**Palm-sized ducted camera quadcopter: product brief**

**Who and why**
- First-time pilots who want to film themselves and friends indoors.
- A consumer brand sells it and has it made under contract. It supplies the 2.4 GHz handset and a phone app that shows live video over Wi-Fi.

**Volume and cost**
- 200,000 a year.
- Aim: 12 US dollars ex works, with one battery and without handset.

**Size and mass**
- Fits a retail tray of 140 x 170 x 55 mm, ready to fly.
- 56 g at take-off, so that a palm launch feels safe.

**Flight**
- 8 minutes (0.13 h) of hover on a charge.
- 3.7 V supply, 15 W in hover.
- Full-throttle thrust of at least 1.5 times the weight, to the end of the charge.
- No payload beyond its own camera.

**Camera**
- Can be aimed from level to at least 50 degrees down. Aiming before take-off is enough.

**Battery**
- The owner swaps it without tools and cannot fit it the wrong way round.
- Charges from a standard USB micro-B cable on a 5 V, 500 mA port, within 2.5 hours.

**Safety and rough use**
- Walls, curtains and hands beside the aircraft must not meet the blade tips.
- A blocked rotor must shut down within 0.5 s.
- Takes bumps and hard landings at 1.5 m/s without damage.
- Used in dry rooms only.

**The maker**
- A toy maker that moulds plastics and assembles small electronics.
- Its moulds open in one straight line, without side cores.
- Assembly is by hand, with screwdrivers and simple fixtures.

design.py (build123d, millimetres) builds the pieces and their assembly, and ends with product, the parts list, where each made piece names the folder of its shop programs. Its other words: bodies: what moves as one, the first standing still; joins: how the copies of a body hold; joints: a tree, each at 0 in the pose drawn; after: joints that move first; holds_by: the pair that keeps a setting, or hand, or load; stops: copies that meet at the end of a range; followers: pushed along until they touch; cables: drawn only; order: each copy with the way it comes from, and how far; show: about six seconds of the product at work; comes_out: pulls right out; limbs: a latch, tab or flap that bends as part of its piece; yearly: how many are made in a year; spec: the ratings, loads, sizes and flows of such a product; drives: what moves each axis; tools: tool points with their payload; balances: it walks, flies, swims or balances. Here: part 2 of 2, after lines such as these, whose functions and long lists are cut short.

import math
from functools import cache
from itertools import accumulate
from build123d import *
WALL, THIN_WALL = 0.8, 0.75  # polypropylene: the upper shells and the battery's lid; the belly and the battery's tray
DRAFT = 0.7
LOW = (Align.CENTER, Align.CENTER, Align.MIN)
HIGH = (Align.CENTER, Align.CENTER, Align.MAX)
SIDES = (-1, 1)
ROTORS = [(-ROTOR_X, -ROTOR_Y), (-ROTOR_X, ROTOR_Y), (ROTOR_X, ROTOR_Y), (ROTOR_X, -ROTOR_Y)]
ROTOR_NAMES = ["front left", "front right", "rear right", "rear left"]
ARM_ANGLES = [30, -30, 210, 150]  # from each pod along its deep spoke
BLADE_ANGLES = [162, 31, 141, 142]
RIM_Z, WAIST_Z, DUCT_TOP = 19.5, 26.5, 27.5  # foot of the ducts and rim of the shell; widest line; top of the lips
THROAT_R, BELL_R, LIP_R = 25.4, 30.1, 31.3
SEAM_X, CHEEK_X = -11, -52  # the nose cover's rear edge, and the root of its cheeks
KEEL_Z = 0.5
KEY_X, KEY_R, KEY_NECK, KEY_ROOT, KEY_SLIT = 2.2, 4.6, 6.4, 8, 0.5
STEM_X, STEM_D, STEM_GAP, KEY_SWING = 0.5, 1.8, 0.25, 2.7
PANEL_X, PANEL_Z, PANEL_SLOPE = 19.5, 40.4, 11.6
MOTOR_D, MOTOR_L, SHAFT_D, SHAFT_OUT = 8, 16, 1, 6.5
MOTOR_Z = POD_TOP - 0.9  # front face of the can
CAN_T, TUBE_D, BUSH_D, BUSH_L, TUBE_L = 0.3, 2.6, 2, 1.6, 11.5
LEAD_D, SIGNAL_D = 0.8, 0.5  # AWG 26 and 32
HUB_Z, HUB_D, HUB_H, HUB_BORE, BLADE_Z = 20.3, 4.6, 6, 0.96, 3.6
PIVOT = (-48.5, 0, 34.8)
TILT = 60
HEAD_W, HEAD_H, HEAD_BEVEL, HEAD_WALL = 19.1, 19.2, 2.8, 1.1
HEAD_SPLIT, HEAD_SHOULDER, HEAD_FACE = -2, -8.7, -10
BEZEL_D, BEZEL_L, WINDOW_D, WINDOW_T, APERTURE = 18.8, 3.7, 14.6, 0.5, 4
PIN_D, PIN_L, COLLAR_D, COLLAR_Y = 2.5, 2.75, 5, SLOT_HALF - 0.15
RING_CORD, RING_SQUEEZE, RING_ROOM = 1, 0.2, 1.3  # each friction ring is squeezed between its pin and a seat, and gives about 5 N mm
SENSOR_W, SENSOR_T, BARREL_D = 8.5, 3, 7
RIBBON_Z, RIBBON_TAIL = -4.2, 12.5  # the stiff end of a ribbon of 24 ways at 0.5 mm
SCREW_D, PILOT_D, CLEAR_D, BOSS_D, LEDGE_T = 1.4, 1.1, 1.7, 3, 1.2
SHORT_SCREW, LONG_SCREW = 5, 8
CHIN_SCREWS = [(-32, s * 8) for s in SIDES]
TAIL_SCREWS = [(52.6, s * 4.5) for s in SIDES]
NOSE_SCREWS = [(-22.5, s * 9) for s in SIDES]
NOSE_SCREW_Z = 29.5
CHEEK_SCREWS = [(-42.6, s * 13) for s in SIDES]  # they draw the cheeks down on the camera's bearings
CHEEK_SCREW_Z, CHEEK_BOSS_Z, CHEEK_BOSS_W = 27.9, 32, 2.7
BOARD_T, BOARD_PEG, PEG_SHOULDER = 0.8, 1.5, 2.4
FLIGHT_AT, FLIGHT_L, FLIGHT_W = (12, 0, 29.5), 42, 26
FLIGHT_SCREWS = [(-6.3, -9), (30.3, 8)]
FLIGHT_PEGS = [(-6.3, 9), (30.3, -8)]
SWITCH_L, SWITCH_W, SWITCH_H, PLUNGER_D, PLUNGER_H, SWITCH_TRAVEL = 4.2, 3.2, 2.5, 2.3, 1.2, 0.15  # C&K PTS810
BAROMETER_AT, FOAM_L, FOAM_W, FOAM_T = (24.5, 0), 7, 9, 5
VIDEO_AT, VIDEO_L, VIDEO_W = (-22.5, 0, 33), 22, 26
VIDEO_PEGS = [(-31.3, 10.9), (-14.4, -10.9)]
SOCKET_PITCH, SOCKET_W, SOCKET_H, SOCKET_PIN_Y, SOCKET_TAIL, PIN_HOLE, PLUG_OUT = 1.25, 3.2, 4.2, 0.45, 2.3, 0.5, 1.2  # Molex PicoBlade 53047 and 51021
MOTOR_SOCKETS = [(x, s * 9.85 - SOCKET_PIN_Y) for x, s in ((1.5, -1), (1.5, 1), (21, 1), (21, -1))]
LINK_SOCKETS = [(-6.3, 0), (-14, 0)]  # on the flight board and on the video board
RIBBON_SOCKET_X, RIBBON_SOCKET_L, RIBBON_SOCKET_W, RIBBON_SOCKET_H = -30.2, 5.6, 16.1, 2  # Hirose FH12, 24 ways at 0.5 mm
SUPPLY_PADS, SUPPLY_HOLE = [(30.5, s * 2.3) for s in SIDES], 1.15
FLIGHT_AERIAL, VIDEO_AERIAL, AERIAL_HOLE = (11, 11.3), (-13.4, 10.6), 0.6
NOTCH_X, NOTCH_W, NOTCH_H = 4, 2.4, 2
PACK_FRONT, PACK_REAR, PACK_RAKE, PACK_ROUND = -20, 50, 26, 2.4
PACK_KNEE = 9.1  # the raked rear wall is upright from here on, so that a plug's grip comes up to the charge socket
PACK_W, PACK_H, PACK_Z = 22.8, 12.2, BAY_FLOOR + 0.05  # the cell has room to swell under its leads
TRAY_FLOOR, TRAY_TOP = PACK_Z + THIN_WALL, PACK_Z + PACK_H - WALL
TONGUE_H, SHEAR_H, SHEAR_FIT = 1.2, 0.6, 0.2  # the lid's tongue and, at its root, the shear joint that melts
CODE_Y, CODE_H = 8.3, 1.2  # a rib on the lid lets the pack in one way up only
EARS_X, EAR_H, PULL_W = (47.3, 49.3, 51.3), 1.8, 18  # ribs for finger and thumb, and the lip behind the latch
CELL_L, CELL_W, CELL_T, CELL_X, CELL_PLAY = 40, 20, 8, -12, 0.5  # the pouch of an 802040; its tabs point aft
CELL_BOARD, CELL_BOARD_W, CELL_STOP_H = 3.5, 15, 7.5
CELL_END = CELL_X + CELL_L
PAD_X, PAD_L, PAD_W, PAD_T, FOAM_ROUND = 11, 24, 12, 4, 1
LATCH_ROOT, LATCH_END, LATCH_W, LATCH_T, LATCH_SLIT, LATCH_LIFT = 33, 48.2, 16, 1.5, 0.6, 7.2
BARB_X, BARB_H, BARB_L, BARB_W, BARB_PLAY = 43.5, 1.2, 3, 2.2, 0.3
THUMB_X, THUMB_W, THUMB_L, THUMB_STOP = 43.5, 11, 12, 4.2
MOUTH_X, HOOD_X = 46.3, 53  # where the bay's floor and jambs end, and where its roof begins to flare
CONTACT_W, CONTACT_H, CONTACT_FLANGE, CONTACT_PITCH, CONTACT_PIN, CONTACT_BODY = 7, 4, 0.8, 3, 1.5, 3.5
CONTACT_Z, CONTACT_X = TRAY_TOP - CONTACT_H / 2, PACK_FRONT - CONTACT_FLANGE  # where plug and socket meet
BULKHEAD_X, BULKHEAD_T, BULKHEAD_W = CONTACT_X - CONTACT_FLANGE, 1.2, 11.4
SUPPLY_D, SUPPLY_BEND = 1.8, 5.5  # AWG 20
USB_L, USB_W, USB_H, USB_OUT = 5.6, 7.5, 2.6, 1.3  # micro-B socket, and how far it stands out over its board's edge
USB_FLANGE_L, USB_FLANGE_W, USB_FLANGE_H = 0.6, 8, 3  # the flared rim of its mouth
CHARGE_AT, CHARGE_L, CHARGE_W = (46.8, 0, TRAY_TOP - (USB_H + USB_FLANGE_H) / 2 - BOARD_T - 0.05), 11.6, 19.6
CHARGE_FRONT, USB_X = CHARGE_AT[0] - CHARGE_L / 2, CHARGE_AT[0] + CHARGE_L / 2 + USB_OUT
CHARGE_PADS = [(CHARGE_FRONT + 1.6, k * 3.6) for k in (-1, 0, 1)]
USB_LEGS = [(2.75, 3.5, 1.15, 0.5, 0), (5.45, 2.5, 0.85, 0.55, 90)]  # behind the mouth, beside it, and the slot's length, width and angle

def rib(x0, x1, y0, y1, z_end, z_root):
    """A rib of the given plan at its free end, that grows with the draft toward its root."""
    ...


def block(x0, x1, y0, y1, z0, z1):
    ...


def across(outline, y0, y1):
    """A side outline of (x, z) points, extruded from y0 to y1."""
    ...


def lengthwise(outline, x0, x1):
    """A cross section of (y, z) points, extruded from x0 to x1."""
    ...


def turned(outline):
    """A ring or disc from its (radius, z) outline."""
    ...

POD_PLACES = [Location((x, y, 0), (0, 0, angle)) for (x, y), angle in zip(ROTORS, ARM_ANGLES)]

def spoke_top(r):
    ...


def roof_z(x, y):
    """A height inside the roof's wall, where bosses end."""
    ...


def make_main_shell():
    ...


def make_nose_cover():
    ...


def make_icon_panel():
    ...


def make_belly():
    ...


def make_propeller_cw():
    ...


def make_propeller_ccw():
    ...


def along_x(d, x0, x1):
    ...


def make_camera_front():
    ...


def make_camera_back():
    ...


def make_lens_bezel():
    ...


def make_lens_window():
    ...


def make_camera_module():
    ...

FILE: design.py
def make_friction_ring():
    with BuildPart() as ring:
        Torus((PIN_D + RING_CORD) / 2, RING_CORD / 2)
    return ring.part


def make_motor_can():
    r = MOTOR_D / 2
    return turned([(r, -MOTOR_L), (r, -0.3), (r - 0.3, 0), (1.5, 0), (1.5, 0.5), (BUSH_D / 2, 0.5), (BUSH_D / 2, -TUBE_L),
                   (TUBE_D / 2, -TUBE_L), (TUBE_D / 2, -0.4), (r - CAN_T, -0.4), (r - CAN_T, -MOTOR_L)])


def make_motor_magnet():
    return turned([(TUBE_D / 2, -TUBE_L), (2.9, -TUBE_L), (2.9, -1.5), (TUBE_D / 2, -1.5)])


def make_motor_bush():
    return turned([(SHAFT_D / 2 + 0.02, 0), (BUSH_D / 2, 0), (BUSH_D / 2, BUSH_L), (SHAFT_D / 2 + 0.02, BUSH_L)])


def make_motor_winding():
    """The self-supporting cup with its commutator."""
    return turned([(SHAFT_D / 2, -14.7), (1, -14.7), (1, -12.6), (3.5, -12.6), (3.5, -1), (3.1, -1), (3.1, -TUBE_L - 0.15), (SHAFT_D / 2, -TUBE_L - 0.15)])


def make_motor_shaft():
    return turned([(0, -15), (SHAFT_D / 2, -14.9), (SHAFT_D / 2, SHAFT_OUT - 0.1), (SHAFT_D / 2 - 0.1, SHAFT_OUT), (0, SHAFT_OUT)])


def make_motor_cap():
    """The end cap with its two brushes."""
    r = MOTOR_D / 2 - CAN_T
    with BuildPart() as cap:
        add(turned([(0, -MOTOR_L), (r, -MOTOR_L), (r, -13.2), (r - 0.6, -13.2), (r - 0.6, -15.04), (0, -15.04)]))
        with PolarLocations(0, 2):
            add(block(1.02, 1.14, -3.2, 0.8, -14.4, -13.6))
    return cap.part


def make_screw(length):
    """A pan-head thread-forming screw."""
    with BuildPart() as screw:
        add(turned([(0, -length), (0.15, -length), (SCREW_D / 2, 1.1 - length), (SCREW_D / 2, 0), (1.35, 0), (1.35, 0.65), (0.95, 1.16), (0, 1.16)]))
        with Locations((0, 0, 0.5)):
            Box(1.5, 0.35, 1, align=LOW, mode=Mode.SUBTRACT)
            Box(0.35, 1.5, 1, align=LOW, mode=Mode.SUBTRACT)
    return screw.part


def make_short_screw():
    return make_screw(SHORT_SCREW)


def make_long_screw():
    return make_screw(LONG_SCREW)


def socket_pins(poles):
    return [((k - (poles - 1) / 2) * SOCKET_PITCH, -SOCKET_PIN_Y) for k in range(poles)]


def plug_nose(poles, more):
    """The keyed outline of a plug's nose."""
    length = (poles - 1) * SOCKET_PITCH + 1.9
    with BuildSketch() as nose:
        Rectangle(length + more, SOCKET_W - 1 + more)
        chamfer(nose.vertices().group_by(Axis.Y)[-1], 0.5)
    return nose.sketch


def socket(poles):
    with BuildPart() as header:
        Box((poles - 1) * SOCKET_PITCH + 3, SOCKET_W, SOCKET_H, align=LOW)
        extrude(Pos(0, 0, 1.2) * plug_nose(poles, 0), SOCKET_H, mode=Mode.SUBTRACT)
        with Locations(*socket_pins(poles)):
            Cylinder(PIN_HOLE / 2 - 0.04, SOCKET_TAIL, align=HIGH)
    return header.part


def plug(poles):
    with BuildPart() as housing:
        extrude(Pos(0, 0, 1.2) * plug_nose(poles, 0.03), SOCKET_H - 1.1)
        with Locations((0, 0, SOCKET_H + 0.1)):
            Box((poles - 1) * SOCKET_PITCH + 3, SOCKET_W - 0.4, PLUG_OUT - 0.1, align=LOW)
    return housing.part


def make_motor_socket():
    return socket(2)


def make_motor_plug():
    return plug(2)


def make_link_socket():
    return socket(3)


def make_link_plug():
    return plug(3)


def make_ribbon_socket():
    with BuildPart() as connector:
        Box(RIBBON_SOCKET_L, RIBBON_SOCKET_W, RIBBON_SOCKET_H, align=LOW)
        add(block(-RIBBON_SOCKET_L, 0, -RIBBON_TAIL / 2 - 0.05, RIBBON_TAIL / 2 + 0.05, 0.75, 1.25), mode=Mode.SUBTRACT)
    return connector.part


def make_key_switch():
    with BuildPart() as switch:
        Box(SWITCH_L, SWITCH_W, SWITCH_H - 0.7, align=LOW)
        with Locations((0, 0, SWITCH_H - PLUNGER_H - SWITCH_TRAVEL)):
            Cylinder(PLUNGER_D / 2 + 0.04, PLUNGER_H, align=LOW, mode=Mode.SUBTRACT)
    return switch.part


def make_key_plunger():
    with BuildPart() as plunger:
        Cylinder(PLUNGER_D / 2, PLUNGER_H, align=HIGH)
        chamfer(plunger.edges().group_by(Axis.Z)[-1], 0.15)
    return plunger.part


MOTOR_SOCKET_PLACES = [Location((*at, FLIGHT_AT[2]), (180, 0, 0)) for at in MOTOR_SOCKETS]
LINK_SOCKET_PLACES = [Location((*at, board[2] + BOARD_T), (0, 0, 90)) for at, board in zip(LINK_SOCKETS, (FLIGHT_AT, VIDEO_AT))]


def pin_spots(place, poles):
    return [tuple((place * Location(pin)).position)[:2] for pin in socket_pins(poles)]


def bare_board(at, length, width, holes):
    """A board about its own middle; holes: diameters, each with its places in the product."""
    with BuildPart() as board:
        with BuildSketch():
            RectangleRounded(length, width, 1.5)
            for d, spots in holes:
                with Locations(*[(x - at[0], y - at[1]) for x, y in spots]):
                    Circle(d / 2, mode=Mode.SUBTRACT)
        extrude(amount=BOARD_T)
    return board.part


def make_flight_board():
    pins = [spot for place in MOTOR_SOCKET_PLACES for spot in pin_spots(place, 2)] + pin_spots(LINK_SOCKET_PLACES[0], 3)
    return bare_board(FLIGHT_AT, FLIGHT_L, FLIGHT_W, [(CLEAR_D, FLIGHT_SCREWS + FLIGHT_PEGS), (PIN_HOLE, pins), (SUPPLY_HOLE, SUPPLY_PADS), (AERIAL_HOLE, [FLIGHT_AERIAL])])


def make_video_board():
    return bare_board(VIDEO_AT, VIDEO_L, VIDEO_W, [(CLEAR_D, NOSE_SCREWS + VIDEO_PEGS), (PIN_HOLE, pin_spots(LINK_SOCKET_PLACES[1], 3)), (AERIAL_HOLE, [VIDEO_AERIAL])])


def usb_legs(less):
    """The plan of the charge socket's legs, about its mouth: so much less than their slots."""
    with BuildSketch() as legs:
        for x, y, length, width, angle in USB_LEGS:
            with Locations((-x, -y), (-x, y)):
                SlotOverall(length - less, width - less, rotation=angle)
    return legs.sketch


def make_charge_board():
    with BuildPart() as board:
        add(bare_board(CHARGE_AT, CHARGE_L, CHARGE_W, [(AERIAL_HOLE, CHARGE_PADS)]))
        extrude(Pos(USB_X - CHARGE_AT[0], 0) * usb_legs(0), BOARD_T, mode=Mode.SUBTRACT)
    return board.part


def make_charge_socket():
    """A USB micro-B receptacle with four legs; its mouth lies at x = 0."""
    with BuildPart() as socket:
        add(block(-USB_L, 0, -USB_W / 2, USB_W / 2, 0, USB_H))
        with Locations((-USB_FLANGE_L / 2, 0, USB_H / 2)):
            Box(USB_FLANGE_L, USB_FLANGE_W, USB_FLANGE_H)
        mouth_half = [(2.75, 0.4), (3.45, 1.1), (3.45, 2.25)]  # 6.9 x 1.85
        add(lengthwise(mouth_half + [(-y, z) for y, z in mouth_half[::-1]], -4.6, 0), mode=Mode.SUBTRACT)
        add(block(-4.6, -1.4, -2.25, 2.25, 1.3, 1.9))
        extrude(usb_legs(0.2), -BOARD_T)
    return socket.part


def make_barometer_foam():
    with BuildPart() as foam:
        with BuildSketch():
            RectangleRounded(FOAM_L, FOAM_W, FOAM_ROUND)
        extrude(amount=FOAM_T)
    return foam.part


def pack_plan(z, inset):
    """The battery case's outline at height z: its sides are drafted, and its rear end follows the tail up to the knee."""
    lean, rake = (TRAY_TOP - z) * math.tan(math.radians(DRAFT)), math.radians(PACK_RAKE)
    overhang = (min(z, PACK_KNEE) - PACK_Z) * math.tan(rake) + max(z - PACK_KNEE, 0) * math.tan(math.radians(DRAFT))
    front, rear = PACK_FRONT + lean + inset, PACK_REAR + overhang - inset / math.cos(rake)
    with BuildSketch(Plane.XY.offset(z)) as plan:
        with Locations(((front + rear) / 2, 0)):
            RectangleRounded(rear - front, PACK_W - 2 * lean - 2 * inset, PACK_ROUND - inset)
    return plan.sketch


def socket_notch():
    return rib(PACK_FRONT - 0.3, PACK_FRONT + 2, -CONTACT_W / 2 - 0.05, CONTACT_W / 2 + 0.05, TRAY_TOP - CONTACT_H, TRAY_TOP + 1)


def charge_notch():
    return rib(USB_X - 3, USB_X + 3, -USB_FLANGE_W / 2 - 0.15, USB_FLANGE_W / 2 + 0.15, TRAY_TOP - USB_FLANGE_H - 0.1, TRAY_TOP + 1)


def pack_body(inset):
    """The tray's outside, or what lies so far inside it."""
    sections = [pack_plan(z, inset) for z in (PACK_Z + inset, PACK_KNEE, TRAY_TOP)]
    with BuildPart() as body:
        loft(sections, ruled=True)
    return body.part


def make_pack_tray():
    bulkhead, shoulder, ledge, half = CELL_X - CELL_PLAY, CELL_END + CELL_PLAY, LATCH_W / 2 + LATCH_SLIT + 0.3, PACK_W / 2
    root, thick = TRAY_FLOOR - 0.1, PACK_Z + LATCH_T
    with BuildPart() as fittings:
        add(rib(bulkhead - THIN_WALL, bulkhead, -half, half, TRAY_FLOOR + CELL_STOP_H, root))  # takes the cell's flat end in a crash, and is propped by the front wall
        add(rib(PACK_FRONT, bulkhead - THIN_WALL / 2, -0.35, 0.35, TRAY_TOP - CONTACT_H - 0.1, root))
        add(block(shoulder, LATCH_ROOT, -half, half, root, thick))  # the latch's root
        for s in SIDES:  # stops for the cell's shoulders; stops and ledges for the charge board
            add(rib(shoulder, shoulder + THIN_WALL, s * (CELL_BOARD_W / 2 + CELL_PLAY), s * half, TRAY_FLOOR + CELL_STOP_H, root))
            add(rib(CHARGE_FRONT - 0.9, CHARGE_FRONT - 0.1, s * ledge, s * half, CHARGE_AT[2] + 2, root))
            add([rib(x - 0.35, x + 0.35, s * ledge, s * half, CHARGE_AT[2], root) for x in (CHARGE_FRONT + 2, CHARGE_FRONT + 6.5)])
        add(pack_body(THIN_WALL / 2), mode=Mode.INTERSECT)
    with BuildPart() as tray:
        add(pack_body(0))
        for x in EARS_X:
            foot = PACK_Z + max(x + PACK_ROUND - PACK_REAR, 0) / math.tan(math.radians(PACK_RAKE))
            add(rib(x - 0.35, x + 0.35, -half - EAR_H, half + EAR_H, foot, TRAY_TOP))
        add(pack_body(THIN_WALL), mode=Mode.SUBTRACT)
        add(fittings.part)
        with BuildSketch(Plane.XY.offset(PACK_Z)):  # frees the latch's tongue
            with Locations((LATCH_ROOT, 0)):
                Rectangle(LATCH_END - LATCH_ROOT + LATCH_SLIT, LATCH_W + 2 * LATCH_SLIT, align=(Align.MIN, Align.CENTER))
                Rectangle(LATCH_END - LATCH_ROOT, LATCH_W, align=(Align.MIN, Align.CENTER), mode=Mode.SUBTRACT)
        extrude(amount=THIN_WALL + 0.1, mode=Mode.SUBTRACT)
        add(across([(LATCH_ROOT, root), (BARB_X + 2, root), (BARB_X + 2, TRAY_FLOOR), (LATCH_ROOT + 3, thick), (LATCH_ROOT, thick)], -LATCH_W / 2, LATCH_W / 2))  # tapered, to spread the strain
        barb = [(BARB_X - BARB_L, PACK_Z), (BARB_X - 0.5, PACK_Z - BARB_H), (BARB_X, PACK_Z - BARB_H), (BARB_X, PACK_Z)]
        add([across(barb, y, y + BARB_W) for y in (-LATCH_W / 2, LATCH_W / 2 - BARB_W)])
        with Locations((THUMB_X, 0, PACK_Z)):  # the thumb's pad lies 1.1 inside the keel
            with GridLocations(2, 0, 3, 1):
                Box(0.8, THUMB_W - 2, 0.25, align=HIGH)
        lip = LATCH_END + LATCH_SLIT  # the thumb that presses the pad draws the pack out by this
        add(across([(lip, PACK_Z), (lip, KEEL_Z), (PACK_REAR - 0.3, KEEL_Z), (PACK_REAR, PACK_Z)], -PULL_W / 2 + 1, PULL_W / 2 - 1))
        add([socket_notch(), charge_notch()], mode=Mode.SUBTRACT)
    return tray.part


def make_pack_lid():
    """The tongue's tip enters the tray freely; its root is the shear joint."""
    foot, step = TRAY_TOP - TONGUE_H, TRAY_TOP - SHEAR_H
    plan, inside = pack_plan(TRAY_TOP, 0), pack_plan(TRAY_TOP, 2 * WALL)
    lead, shear = pack_plan(foot, THIN_WALL + 0.08), pack_plan(step, THIN_WALL - SHEAR_FIT)
    with BuildPart() as lid:
        extrude(lead, TONGUE_H)
        extrude(shear, SHEAR_H)
        extrude(inside, -TONGUE_H, mode=Mode.SUBTRACT)
        extrude(plan, WALL)
        chamfer(lid.faces().sort_by(Axis.Z)[-1].edges(), 0.3)
        add(rib(PACK_FRONT + 0.8, HOOD_X, CODE_Y - 0.35, CODE_Y + 0.35, TRAY_TOP + WALL + CODE_H, TRAY_TOP + WALL))
        for s in SIDES:  # posts that keep a thumb from overbending the latch, and hold the charge board down
            add(rib(CHARGE_FRONT - 1.1, CHARGE_FRONT - 0.3, s * 5.4, s * 7.8, THUMB_STOP, TRAY_TOP))
            add(rib(CHARGE_FRONT - 0.6, CHARGE_FRONT + 0.9, s * 6.2, s * 7, CHARGE_AT[2] + BOARD_T + 0.05, TRAY_TOP))
        add(block(PACK_FRONT, PACK_FRONT + 3, -CONTACT_W / 2 - 1.2, CONTACT_W / 2 + 1.2, foot, TRAY_TOP), mode=Mode.SUBTRACT)
        add(block(USB_X - 3, USB_X + 3, -USB_FLANGE_W / 2 - 0.4, USB_FLANGE_W / 2 + 0.4, foot, TRAY_TOP), mode=Mode.SUBTRACT)
    return lid.part


def make_cell():
    with BuildPart() as cell:
        Box(CELL_L, CELL_W, CELL_T, align=(Align.MIN, Align.CENTER, Align.MIN))
        fillet(cell.edges().filter_by(Axis.X), 2.2)
        chamfer(cell.faces().sort_by(Axis.X)[0].edges(), 0.4)
    return cell.part


def make_cell_board():
    with BuildPart() as board:
        add(block(CELL_L, CELL_L + CELL_BOARD, -CELL_BOARD_W / 2, CELL_BOARD_W / 2, 1.2, CELL_T - 0.5))
        fillet(board.faces().sort_by(Axis.X)[-1].edges(), 0.6)
    return board.part


def make_cell_pad():
    with BuildPart() as pad:
        with BuildSketch():
            RectangleRounded(PAD_L, PAD_W, FOAM_ROUND)
        extrude(amount=PAD_T)
    return pad.part


def contact_body(wall):
    """One half of the battery connector: its face at x = 0, grooved at both sides for a wall."""
    with BuildPart() as body:
        add(block(0, CONTACT_FLANGE + wall + CONTACT_BODY, -CONTACT_W / 2 - 0.8, CONTACT_W / 2 + 0.8, -CONTACT_H / 2, CONTACT_H / 2))
        for s in SIDES:
            add(block(CONTACT_FLANGE, CONTACT_FLANGE + wall, s * CONTACT_W / 2, s * CONTACT_W, -CONTACT_H, CONTACT_H), mode=Mode.SUBTRACT)
    return body.part


def make_pack_socket():
    with BuildPart() as half:
        add(contact_body(THIN_WALL + 0.1))
        for s in SIDES:  # the plus contact is the larger one
            with Locations((0, s * CONTACT_PITCH / 2)):
                add(along_x(CONTACT_PIN + 0.15 * s + 0.06, 0, 4.2), mode=Mode.SUBTRACT)
        chamfer(half.edges().filter_by(GeomType.CIRCLE).group_by(Axis.X)[0], 0.35)
    return half.part


def make_bay_plug():
    with BuildPart() as half:
        add(contact_body(BULKHEAD_T))
        for s in SIDES:
            with Locations((0, -s * CONTACT_PITCH / 2)):
                add(along_x(CONTACT_PIN + 0.15 * s, -3.8, 0))
        chamfer(half.edges().filter_by(GeomType.CIRCLE).group_by(Axis.X)[0], 0.3)
    return half.part


def wire(d, finish, *stations):
    """A cable through (body, point, direction) stations."""
    return {"d": d, "finish": finish, "through": [[body, [round(v, 2) for v in Vector(at)], [round(v, 3) for v in Vector(way).normalized()]] for body, at, way in stations]}


def motor_lead(k, side, finish):
    """From the end cap up the pod's slit, along the groove under the deep spoke and through the rim's notch to its plug."""
    sx, sy = (math.copysign(1, v) for v in ROTORS[k])
    beside = side * LEAD_D / 2
    place, slope = POD_PLACES[k], (1, spoke_top(1) - spoke_top(0))
    run = [((1.2, MOTOR_Z - MOTOR_L), (0, -1)), ((2.9, 0.9), (1, 0)), ((4.6, 2.6), (0, 1)), ((4.6, 12.9), (0, 1)),
           ((6.6, spoke_top(6.6) - 1.6), slope), ((THROAT_R + 1.2, spoke_top(THROAT_R + 1.2) - 1.6), slope)]
    stations = [((place * Location((r, sy * beside, z))).position, Vector(dr, 0, dz).rotate(Axis.Z, ARM_ANGLES[k])) for (r, z), (dr, dz) in run]
    notch_z, (x, y), plug_z = RIM_Z + NOTCH_H / 2, MOTOR_SOCKETS[k], FLIGHT_AT[2] - SOCKET_H - PLUG_OUT
    stations += [((sx * NOTCH_X + beside, sy * 25, notch_z), (0, -sy, 0)), ((sx * NOTCH_X + beside, sy * 16.6, notch_z), (0, -sy, 0))]
    stations += [(((sx * NOTCH_X + x) / 2 + 0.6, sy * (12.3 + beside), notch_z), (1, -0.25 * sy, 0)), ((x + side * SOCKET_PITCH / 2, y, plug_z), (0, 0, 1))]
    return wire(LEAD_D, finish, *[("frame", at, way) for at, way in stations])


def supply_lead(s, finish):
    x, y, high = BULKHEAD_X - BULKHEAD_T - CONTACT_BODY, s * CONTACT_PITCH / 2, CONTACT_Z + 2 * SUPPLY_BEND
    pad = SUPPLY_PADS[s > 0]
    return wire(SUPPLY_D, finish, ("frame", (x, y, CONTACT_Z), (-1, 0, 0)), ("frame", (x - SUPPLY_BEND, y, CONTACT_Z + SUPPLY_BEND), (0, 0, 1)), ("frame", (x, y, high), (1, 0, 0)),
                ("frame", (pad[0] - 7, pad[1], high), (1, 0, 0)), ("frame", (*pad, high + 7), (0, 0, 1)), ("frame", (*pad, FLIGHT_AT[2]), (0, 0, 1)))


def cell_lead(s, finish):
    """From the protection board forward along the cell's shoulder, beside the pad, to the pack's socket."""
    y, z = s * (PAD_W / 2 + 1.3), TRAY_TOP - SUPPLY_D / 2 - 0.05
    run = [((CELL_END + CELL_BOARD - 1, s * PAD_W / 2, TRAY_FLOOR + CELL_T - 0.5), (-1, 0, 0.8)), ((CELL_END - 3, y, z), (-1, 0, 0)), ((PAD_X - PAD_L / 2 - 2, y, z), (-1, 0, 0)),
           ((PACK_FRONT + THIN_WALL + 0.1 + CONTACT_BODY, s * CONTACT_PITCH / 2, z - 0.3), (-1, 0, 0))]
    return wire(SUPPLY_D, finish, *[("pack", at, way) for at, way in run])


def charge_lead(k, finish):
    """From the protection board over the latch, and up into the charge board."""
    (x, y), z = CHARGE_PADS[k], CHARGE_AT[2] - 2.5
    return wire(0.7, finish, ("pack", (CELL_END + CELL_BOARD, y, z), (1, 0, 0)), ("pack", (x - 2.5, y, z), (1, 0, 0)), ("pack", (x, y, CHARGE_AT[2]), (0, 0, 1)))


def link_lead(k, finish):
    """Forward over the video board and back to its socket: the loop lets the plug be fitted with both boards in place."""
    (x0, _), (x1, _) = LINK_SOCKETS
    y, top, turn = k * SOCKET_PITCH, BOARD_T + SOCKET_H + PLUG_OUT, VIDEO_AT[0]
    run = [(x0, FLIGHT_AT[2] + top, 0, 1), (SEAM_X, 42.2, -1, 0.1), (turn, 44.2, -1, 0), (turn - 1.7, 42.5, 0, -1), (turn, 40.8, 1, 0), (x1 - 1.6, 40.8, 1, 0), (x1, VIDEO_AT[2] + top, 0, -1)]
    return wire(SIGNAL_D, finish, *[("frame", (x, y, z), (dx, 0, dz)) for x, z, dx, dz in run])


def ribbon():
    """A bow inside the hollow head gives the length that the tilt draws out."""
    inside = [(HEAD_FACE + HEAD_WALL + SENSOR_T, RIBBON_Z + 0.5, 1, 0), (-3, 0, 0, 1), (0, 3.5, 1, 0), (3, 0, 0, -1), (8.8, RIBBON_Z, 1, 0)]
    mouth = [("frame", (x, 0, VIDEO_AT[2] + BOARD_T + 1), (1, 0, 0)) for x in (RIBBON_SOCKET_X - RIBBON_SOCKET_L / 2, RIBBON_SOCKET_X)]
    return wire(0.3, "#c8802a plastic", *[("camera", Vector(PIVOT) + Vector(x, 0, z), (dx, 0, dz)) for x, z, dx, dz in inside], *mouth)


if __name__ == "__main__":
    head = Location(PIVOT)
    lens = head * Location((HEAD_FACE, 0, 0), (0, -90, 0))
    motors = [place * Location((0, 0, MOTOR_Z)) for place in POD_PLACES]
    key = Location((STEM_X, 0, FLIGHT_AT[2] + BOARD_T), (0, 0, 90))
    cell = Location((CELL_X, 0, TRAY_FLOOR))
    upward = lambda at, z: Location((*at, z), (180, 0, 0))
    can, magnet, bush, cap, winding, shaft = make_motor_can(), make_motor_magnet(), make_motor_bush(), make_motor_cap(), make_motor_winding(), make_motor_shaft()
    cw, ccw, ring, short_screw, long_screw = make_propeller_cw(), make_propeller_ccw(), make_friction_ring(), make_short_screw(), make_long_screw()
    motor_socket, motor_plug, link_socket, link_plug = make_motor_socket(), make_motor_plug(), make_link_socket(), make_link_plug()
    assembly = Compound(children=[
        Location() * make_main_shell(),  # Main shell-1
        Location() * make_nose_cover(),  # Nose cover-1
        Location() * make_belly(),  # Belly-1
        Location((PANEL_X, 0, PANEL_Z)) * make_icon_panel(),  # Icon panel-1
        *[place * can for place in motors],  # Motor can
        *[place * magnet for place in motors],  # Motor magnet
        *[place * Location((0, 0, z)) * bush for place in motors for z in (0.5 - BUSH_L, -TUBE_L)],  # Motor bush
        *[place * cap for place in motors],  # Motor cap
        *[place * winding for place in motors],  # Motor winding
        *[place * shaft for place in motors],  # Motor shaft
        *[Location((*ROTORS[k], HUB_Z), (0, 0, BLADE_ANGLES[k])) * cw for k in (0, 2)],  # Propeller CW
        *[Location((*ROTORS[k], HUB_Z), (0, 0, BLADE_ANGLES[k])) * ccw for k in (1, 3)],  # Propeller CCW
        head * make_camera_front(),  # Camera front-1
        head * make_camera_back(),  # Camera back-1
        lens * make_lens_bezel(),  # Lens bezel-1
        lens * Location((0, 0, BEZEL_L - 0.6)) * make_lens_window(),  # Lens window-1
        lens * Location((0, 0, -HEAD_WALL)) * make_camera_module(),  # Camera module-1
        *[head * Location((0, s * (COLLAR_Y + RING_ROOM / 2), 0), (90, 0, 0)) * ring for s in SIDES],  # Friction ring
        Location(FLIGHT_AT) * make_flight_board(),  # Flight board-1
        Location((*BAROMETER_AT, FLIGHT_AT[2] + BOARD_T)) * make_barometer_foam(),  # Barometer foam-1
        key * make_key_switch(),  # Key switch-1
        key * Location((0, 0, SWITCH_H)) * make_key_plunger(),  # Key plunger-1
        *[place * motor_socket for place in MOTOR_SOCKET_PLACES],  # Motor socket
        *[place * motor_plug for place in MOTOR_SOCKET_PLACES],  # Motor plug
        Location(VIDEO_AT) * make_video_board(),  # Video board-1
        Location((RIBBON_SOCKET_X, 0, VIDEO_AT[2] + BOARD_T)) * make_ribbon_socket(),  # Ribbon socket-1
        *[place * link_socket for place in LINK_SOCKET_PLACES],  # Link socket
        *[place * link_plug for place in LINK_SOCKET_PLACES],  # Link plug
        Location((CONTACT_X, 0, CONTACT_Z), (0, 0, 180)) * make_bay_plug(),  # Bay plug-1
        Location() * make_pack_tray(),  # Pack tray-1
        Location() * make_pack_lid(),  # Pack lid-1
        Location((CONTACT_X, 0, CONTACT_Z)) * make_pack_socket(),  # Pack socket-1
        cell * make_cell(),  # Cell-1
        cell * make_cell_board(),  # Cell board-1
        Location((PAD_X, 0, (TRAY_FLOOR + CELL_T + TRAY_TOP - PAD_T) / 2)) * make_cell_pad(),  # Cell pad-1
        Location(CHARGE_AT) * make_charge_board(),  # Charge board-1
        Location((USB_X, 0, CHARGE_AT[2] + BOARD_T)) * make_charge_socket(),  # Charge socket-1
        *[upward(at, FLIGHT_AT[2]) * short_screw for at in FLIGHT_SCREWS],  # Short screw
        *[upward(at, RIM_Z - LEDGE_T) * short_screw for at in CHIN_SCREWS + TAIL_SCREWS],  # Short screw
        *[upward(at, NOSE_SCREW_Z) * long_screw for at in NOSE_SCREWS],  # Long screw
        *[upward(at, CHEEK_SCREW_Z) * long_screw for at in CHEEK_SCREWS],  # Long screw
    ])

MOTOR = "coreless motor 8 x 16, shaft 1, 3.7 V, 44000 rpm free, 0.65 ohm, 2 A loaded"
CELL = "lithium polymer pouch cell 802040, 3.7 V, 550 mAh, 25 C, with protection board and thermistor"
SWITCH = "tactile switch PTS810, 4.2 x 3.2 x 2.5, surface mount, 1.6 N"
WHITE, BLACK = "#efeee8 plastic", "#1b1b1c plastic"
UP, DOWN = [0, 0, 1], [0, 0, -1]
FOUR = range(1, 5)
PROPELLERS = ["Propeller CW-1", "Propeller CCW-1", "Propeller CW-2", "Propeller CCW-2"]
ROTOR_JOINTS = [f"rotor {name}" for name in ROTOR_NAMES]
LEAD_COLOURS = [("red pvc", "blue pvc"), ("white pvc", "black pvc")]  # clockwise and anticlockwise motors
spin = lambda degrees: {name: degrees * (1 if k % 2 else -1) for k, name in enumerate(ROTOR_JOINTS)}
motor_parts = lambda k: [f"Motor {part}-{k}" for part in ("can", "magnet", "cap", "winding", "shaft")] + [f"Motor bush-{2 * k - 1}", f"Motor bush-{2 * k}"]

product = {
    "name": "Ducted camera quadcopter",
    "yearly": 200000,

    "pieces": {
        "Main shell": {"folder": "main_shell", "material": "PP", "finish": WHITE},
        "Nose cover": {"folder": "nose_cover", "material": "PP", "finish": WHITE},
        "Belly": {"folder": "belly", "material": "PP", "finish": WHITE},
        "Icon panel": {"folder": "icon_panel", "material": "PC", "finish": "#101012 plastic"},
        "Propeller CW": {"folder": "propeller_cw", "material": "PP", "finish": BLACK},
        "Propeller CCW": {"folder": "propeller_ccw", "material": "PP", "finish": BLACK},
        "Camera front": {"folder": "camera_front", "material": "ABS", "finish": "#2a2927 plastic"},
        "Camera back": {"folder": "camera_back", "material": "ABS", "finish": "#2a2927 plastic"},
        "Lens bezel": {"folder": "lens_bezel", "material": "ABS", "finish": BLACK},
        "Lens window": {"folder": "lens_window", "material": "PC", "finish": "clear"},
        "Flight board": {"folder": "flight_board", "material": "FR4", "finish": "green"},
        "Video board": {"folder": "video_board", "material": "FR4", "finish": "red"},
        "Barometer foam": {"folder": "barometer_foam", "material": "foam", "finish": "black foam"},
        "Pack tray": {"folder": "pack_tray", "material": "PP", "finish": WHITE},
        "Pack lid": {"folder": "pack_lid", "material": "PP", "finish": WHITE},
        "Charge board": {"folder": "charge_board", "material": "FR4", "finish": "green"},
        "Cell pad": {"folder": "cell_pad", "material": "foam", "finish": "black foam"},
        "Motor can": {"bought": MOTOR, "material": "steel, nickel plated", "finish": "nickel", "grams": 1.1},
        "Motor magnet": {"bought": MOTOR, "material": "NdFeB magnet", "finish": "dark grey", "grams": 1.5},
        "Motor bush": {"bought": MOTOR, "material": "sintered bronze", "finish": "bronze", "grams": 0.03},
        "Motor cap": {"bought": MOTOR, "material": "PA6", "finish": "black plastic", "grams": 0.1},
        "Motor winding": {"bought": MOTOR, "material": "copper", "finish": "copper", "grams": 0.5},
        "Motor shaft": {"bought": MOTOR, "material": "stainless steel", "finish": "steel", "grams": 0.13},
        "Camera module": {"bought": "camera module OV3660, JPEG video, 2.8 V and 1.5 V, 0.28 W, with lens and 24-way ribbon 6 wide, its end 12.5", "material": "plastic and glass", "finish": "black plastic", "grams": 0.5},
        "Friction ring": {"bought": "ORING 2.5x1", "material": "silicone", "finish": "black rubber"},
        "Key switch": {"bought": SWITCH, "material": "PA6", "finish": "steel", "grams": 0.04},
        "Key plunger": {"bought": SWITCH, "material": "PA6", "finish": "black plastic", "grams": 0.01},
        "Motor socket": {"bought": "board socket Molex PicoBlade 53047, 2 poles, 2.5 A on AWG 26", "material": "PA6", "finish": "#e9e2cc plastic", "grams": 0.06},
        "Motor plug": {"bought": "keyed plug Molex PicoBlade 51021, 2 poles, 2.5 A on AWG 26", "material": "PA6", "finish": "white plastic", "grams": 0.04},
        "Link socket": {"bought": "board socket Molex PicoBlade 53047, 3 poles, 1 A", "material": "PA6", "finish": "#e9e2cc plastic", "grams": 0.08},
        "Link plug": {"bought": "keyed plug Molex PicoBlade 51021, 3 poles, 1 A", "material": "PA6", "finish": "white plastic", "grams": 0.05},
        "Ribbon socket": {"bought": "ribbon socket Hirose FH12, 24 ways, 0.5 mm pitch", "material": "PA6", "finish": "#241c18 plastic", "grams": 0.25},
        "Bay plug": {"bought": "keyed battery plug, 2 poles, 1.5 mm pins, 15 A", "material": "brass in PA6", "finish": "red plastic", "grams": 0.35},
        "Pack socket": {"bought": "keyed battery socket, 2 poles, 1.5 mm pins, 15 A", "material": "brass in PA6", "finish": "red plastic", "grams": 0.35},
        "Charge socket": {"bought": "USB micro-B board socket Amphenol 10118194, 5 V 1.8 A", "material": "stainless steel and plastic", "finish": "nickel", "grams": 0.18},
        "Cell": {"bought": CELL, "material": "foil pouch, lithium polymer", "finish": "aluminium", "grams": 12.5},
        "Cell board": {"bought": CELL, "material": "circuit board under polyimide tape", "finish": "yellow tape", "grams": 0.5},
        "Short screw": {"bought": "TAPPING 1.4x5"},
        "Long screw": {"bought": "TAPPING 1.4x8"},
    },
    "bodies": {
        "frame": ["Main shell-1"],
        **{name: [f"Motor shaft-{k}", f"Motor winding-{k}", PROPELLERS[k - 1]] for k, name in zip(FOUR, ROTOR_JOINTS)},
        "camera": ["Camera front-1", "Camera back-1", "Lens bezel-1", "Lens window-1", "Camera module-1", "Friction ring-1", "Friction ring-2"],
        "plunger": ["Key plunger-1"],
        "pack": ["Pack tray-1", "Pack lid-1", "Pack socket-1", "Cell-1", "Cell board-1", "Cell pad-1", "Charge board-1", "Charge socket-1"],
    },
    "joins": [
        *[[f"Motor {part}-{k}", "Main shell-1", "snap"] for k in FOUR for part in ("can", "cap")],  # six barbs catch each motor under its rim and end cap, and crush ribs centre it
        *[[PROPELLERS[k - 1], f"Motor shaft-{k}", "press"] for k in FOUR],
        *[[f"Motor socket-{k}", "Flight board-1", "solder"] for k in FOUR],
        *[[f"Motor plug-{k}", f"Motor socket-{k}", "press"] for k in FOUR],  # all plugs hold by their own friction locks
        *[[f"Link plug-{k}", f"Link socket-{k}", "press"] for k in (1, 2)],
        ["Link socket-1", "Flight board-1", "solder"], ["Key switch-1", "Flight board-1", "solder"],
        ["Barometer foam-1", "Flight board-1", "glue"],  # adhesive at its rim only, which leaves the sensor's port open
        ["Link socket-2", "Video board-1", "solder"], ["Ribbon socket-1", "Video board-1", "solder"],
        ["Charge socket-1", "Charge board-1", "solder"], ["Icon panel-1", "Main shell-1", "press"],
        ["Camera module-1", "Camera front-1", "glue"], ["Camera back-1", "Camera front-1", "glue"], ["Lens bezel-1", "Camera front-1", "glue"], ["Lens window-1", "Lens bezel-1", "glue"],
        ["Pack lid-1", "Pack tray-1", "weld"],  # ultrasonic: the step on the lid's tongue is a shear joint, 0.2 tight all round, that melts
        ["Cell pad-1", "Cell-1", "glue"], ["Cell board-1", "Cell-1", "glue"],  # the cell's maker tapes its board down over the welded tabs
    ],
    "joints": [
        *[{"name": name, "type": "hinge", "on": "frame", "moves": name, "at": [*at, MOTOR_Z], "axis": UP} for name, at in zip(ROTOR_JOINTS, ROTORS)],
        {"name": "camera tilt", "type": "hinge", "on": "frame", "moves": "camera", "at": PIVOT, "axis": [0, -1, 0], "range": [0, TILT], "holds_by": ["Friction ring-1", "Nose cover-1"]},
        {"name": "switch", "type": "slide", "on": "frame", "moves": "plunger", "at": [STEM_X, 0, FLIGHT_AT[2] + BOARD_T + SWITCH_H], "axis": DOWN, "range": [0, SWITCH_TRAVEL]},
        {"name": "battery", "type": "slide", "on": "frame", "moves": "pack", "at": [0, 0, CONTACT_Z], "axis": [1, 0, 0], "range": [0, 81], "comes_out": True,
         "after": {"latch": LATCH_LIFT}, "holds_by": ["Pack tray-1", "Belly-1"]},
    ],
    "limbs": [
        {"name": "latch", "of": "Pack tray-1", "box": [[LATCH_ROOT, -LATCH_W / 2 - 0.2, 0], [LATCH_END + 0.2, LATCH_W / 2 + 0.2, PACK_Z + LATCH_T + 0.2]],
         "at": [LATCH_ROOT, 0, PACK_Z + LATCH_T / 2], "axis": [0, -1, 0], "range": [0, LATCH_LIFT]},
        {"name": "power key", "of": "Main shell-1", "box": [[KEY_X - KEY_R - KEY_SLIT / 2, -KEY_R - KEY_SLIT / 2, FLIGHT_AT[2] + BOARD_T + SWITCH_H], [KEY_ROOT, KEY_R + KEY_SLIT / 2, 45]],
         "at": [KEY_ROOT, 0, roof_z(KEY_ROOT, 0)], "axis": [0, -1, 0], "range": [0, KEY_SWING]},
    ],
    "followers": [{"joint": "switch", "between": ["Key plunger-1", "power key"], "toward": -1}],
    "stops": [{"joint": "camera tilt", "at": 0, "between": ["Camera back-1", "Main shell-1"]}, {"joint": "camera tilt", "at": TILT, "between": ["Camera front-1", "Belly-1"]},
              {"joint": "battery", "at": 0, "between": ["Pack socket-1", "Bay plug-1"]}],
    # Direct drive, with 0.065 ohm in the pack and its leads and 0.08 ohm in each motor's branch. Hover: 16 g a rotor at 21,500 rpm, 0.75 mN m, 1.05 A.
    # Full throttle: 28.5 g at 28,700 rpm and 1.8 A on a full cell, 25 g at 26,900 rpm and 1.6 A at half charge (1.8 and 1.6 times the weight).
    # Rated is the motor's 2 A; peak is the flight board's limit of 2.3 A.
    "drives": [{"joint": name, "by": [f"Motor can-{k}", f"Motor shaft-{k}"], "rated": 0.0014, "peak": 0.0017, "speed": 28500 * 6} for k, name in zip(FOUR, ROTOR_JOINTS)],
    "tools": [{"on": "Lens window-1", "at": [PIVOT[0] + HEAD_FACE - BEZEL_L, 0, PIVOT[2]], "payload_kg": 0}],
    "balances": True,
    # Supply rails
    #   VBAT  3.7 V from the cell (13.7 A), 3.5 A in hover, 7.6 A at full throttle, 9.8 A with all four motors at their limit:
    #         cell leads, pack socket, bay plug (15 A), supply leads (AWG 20), flight board J1.
    #   +3V0  3.0 V, 40 mA, from U5: processor, inertial sensor, barometer, radio and lamps, all on the flight board.
    #   VIDEO 3.3 V, 450 mA, from the buck-boost converter U6, down to a cell of 2.5 V: link cable from J6 to the video board,
    #         which makes 2.8 V and 1.5 V for the camera's ribbon.
    #   USB   5 V, 360 mA, into the pack when it is out of the aircraft: charge socket, charger U1 of the charge board, three leads to the cell's board (plus, thermistor, minus).
    # Motors: Q1 to Q4 (5 A, with flyback diodes and gate pull-downs), sockets J2 to J5 (2.5 A), two leads of AWG 26 under each deep spoke.
    # Each switch has a shunt. The processor reads it every millisecond, cuts the duty to hold that motor to 2.3 A, and stops all four if one stays at the limit for 0.3 s (a blocked rotor).
    # A further switch (20 A, 3 milliohm) feeds Q1 to Q4. A watchdog chip holds it closed while the processor's current loop pulses it, and opens it 0.1 s after the last pulse.
    # The amber cable is the camera's ribbon. The two grey wires are quarter-wave aerials, soldered to AE1 of each board and free at the far end.
    # There is no brake, encoder or fan. The power key presses SW1, which wakes both regulators; held again, or on the handset's stop, the gates go low.
    "cables": [
        *[motor_lead(k, side, finish) for k in range(4) for side, finish in zip(SIDES, LEAD_COLOURS[k % 2])],
        supply_lead(1, "red silicone"), supply_lead(-1, "black silicone"), cell_lead(1, "red silicone"), cell_lead(-1, "black silicone"),
        charge_lead(0, "red pvc"), charge_lead(1, "white pvc"), charge_lead(2, "black pvc"),
        link_lead(-1, "red pvc"), link_lead(0, "black pvc"), link_lead(1, "yellow pvc"),
        ribbon(),
        wire(SIGNAL_D, "grey pvc", ("frame", (*FLIGHT_AERIAL, FLIGHT_AT[2] + BOARD_T), UP), ("frame", (FLIGHT_AERIAL[0] + 4, 11.6, 34), (1, 0, 0)), ("frame", (40, 11.2, 30.5), (1, 0, -0.3))),
        wire(SIGNAL_D, "grey pvc", ("frame", (*VIDEO_AERIAL, VIDEO_AT[2] + BOARD_T), UP), ("frame", (VIDEO_AERIAL[0] - 4, 11.8, 39.5), (-1, 0, 0)), ("frame", (-37, 12.4, 39.5), (-1, 0, 0))),
    ],
    "order": [
        {"put": ["Main shell-1"]},
        {"put": ["Icon panel-1"], "from": UP, "travel": 10},
        *[{"put": motor_parts(k), "from": DOWN, "travel": 30} for k in FOUR],
        {"group": "flight controller", "steps": [
            {"put": ["Flight board-1"]},
            {"put": ["Key switch-1", "Key plunger-1"], "from": UP, "travel": 5},
            {"put": [f"Motor socket-{k}" for k in FOUR], "from": DOWN, "travel": 5},
            {"put": ["Link socket-1", "Barometer foam-1"], "from": UP, "travel": 8},
            {"put": ["Link plug-1"], "from": UP, "travel": 8}]},
        {"put": ["@flight controller"], "from": DOWN, "travel": 40},
        {"put": ["Short screw-1", "Short screw-2"], "from": DOWN, "travel": 35},
        {"put": [f"Motor plug-{k}" for k in FOUR], "from": DOWN, "travel": 30},
        {"group": "video unit", "steps": [
            {"put": ["Video board-1"]},
            {"put": ["Link socket-2", "Ribbon socket-1"], "from": UP, "travel": 8}]},
        {"put": ["@video unit"], "path": [[0, 0, 2.5], [-3, 0, 0], [0, 0, 15]]},
        {"put": ["Link plug-2"], "path": [[0, 0, 3.4], [-5, 0, 0], [0, 0, 12]]},
        {"group": "camera head", "steps": [
            {"put": ["Camera front-1"]},
            {"put": ["Camera module-1"], "from": [1, 0, 0], "travel": 15},
            {"put": ["Camera back-1"], "from": [1, 0, 0], "travel": 10},
            {"put": ["Lens bezel-1"], "from": [-1, 0, 0], "travel": 10},
            {"put": ["Lens window-1"], "from": [-1, 0, 0], "travel": 5},
            {"put": ["Friction ring-1"], "from": [0, -1, 0], "travel": 5},
            {"put": ["Friction ring-2"], "from": [0, 1, 0], "travel": 5}]},
        {"put": ["@camera head"], "from": UP, "travel": 25},
        {"put": ["Nose cover-1"], "from": UP, "travel": 30},
        {"put": [f"Long screw-{k}" for k in FOUR], "from": DOWN, "travel": 40},
        {"put": ["Bay plug-1"], "from": DOWN, "travel": 15},  # it ends the flight board's leads and goes into the shell's fork, so the belly carries no wire
        {"put": ["Belly-1"], "from": DOWN, "travel": 30},
        {"put": [f"Short screw-{k}" for k in range(3, 7)], "from": DOWN, "travel": 30},
        {"group": "charger", "steps": [{"put": ["Charge board-1"]}, {"put": ["Charge socket-1"], "from": UP, "travel": 5}]},
        {"group": "battery pack", "steps": [  # bought ready welded: its supplier does these steps and the charger's, to these drawings
            {"put": ["Pack tray-1"]},
            {"put": ["Cell-1", "Cell board-1"], "from": UP, "travel": 15},
            {"put": ["Pack socket-1"], "from": UP, "travel": 10},
            {"put": ["@charger"], "from": UP, "travel": 10},
            {"put": ["Cell pad-1"], "from": UP, "travel": 5},
            {"put": ["Pack lid-1"], "from": UP, "travel": 12}]},
        {"put": ["@battery pack"], "from": [1, 0, 0], "travel": 85},
        {"put": PROPELLERS, "from": UP, "travel": 15},  # each motor stands on an anvil that enters the open foot of its pod
    ],
    "show": [
        {"move": {"power key": KEY_SWING}, "seconds": 0.2},
        {"move": {"power key": 0}, "light": True, "seconds": 0.2},
        {"move": spin(540), "seconds": 1},
        {"move": {**spin(2340), "camera tilt": TILT}, "seconds": 2, "steady": True},
        {"move": {**spin(4140), "camera tilt": 0}, "seconds": 2, "steady": True},
        {"move": spin(4680), "seconds": 1},
    ],
    "spec": {
        "grams": 56,
        "size": [124, 150, 47], "volts": 3.7, "watts": 15,
        "run_hours": 0.13,
    },
}
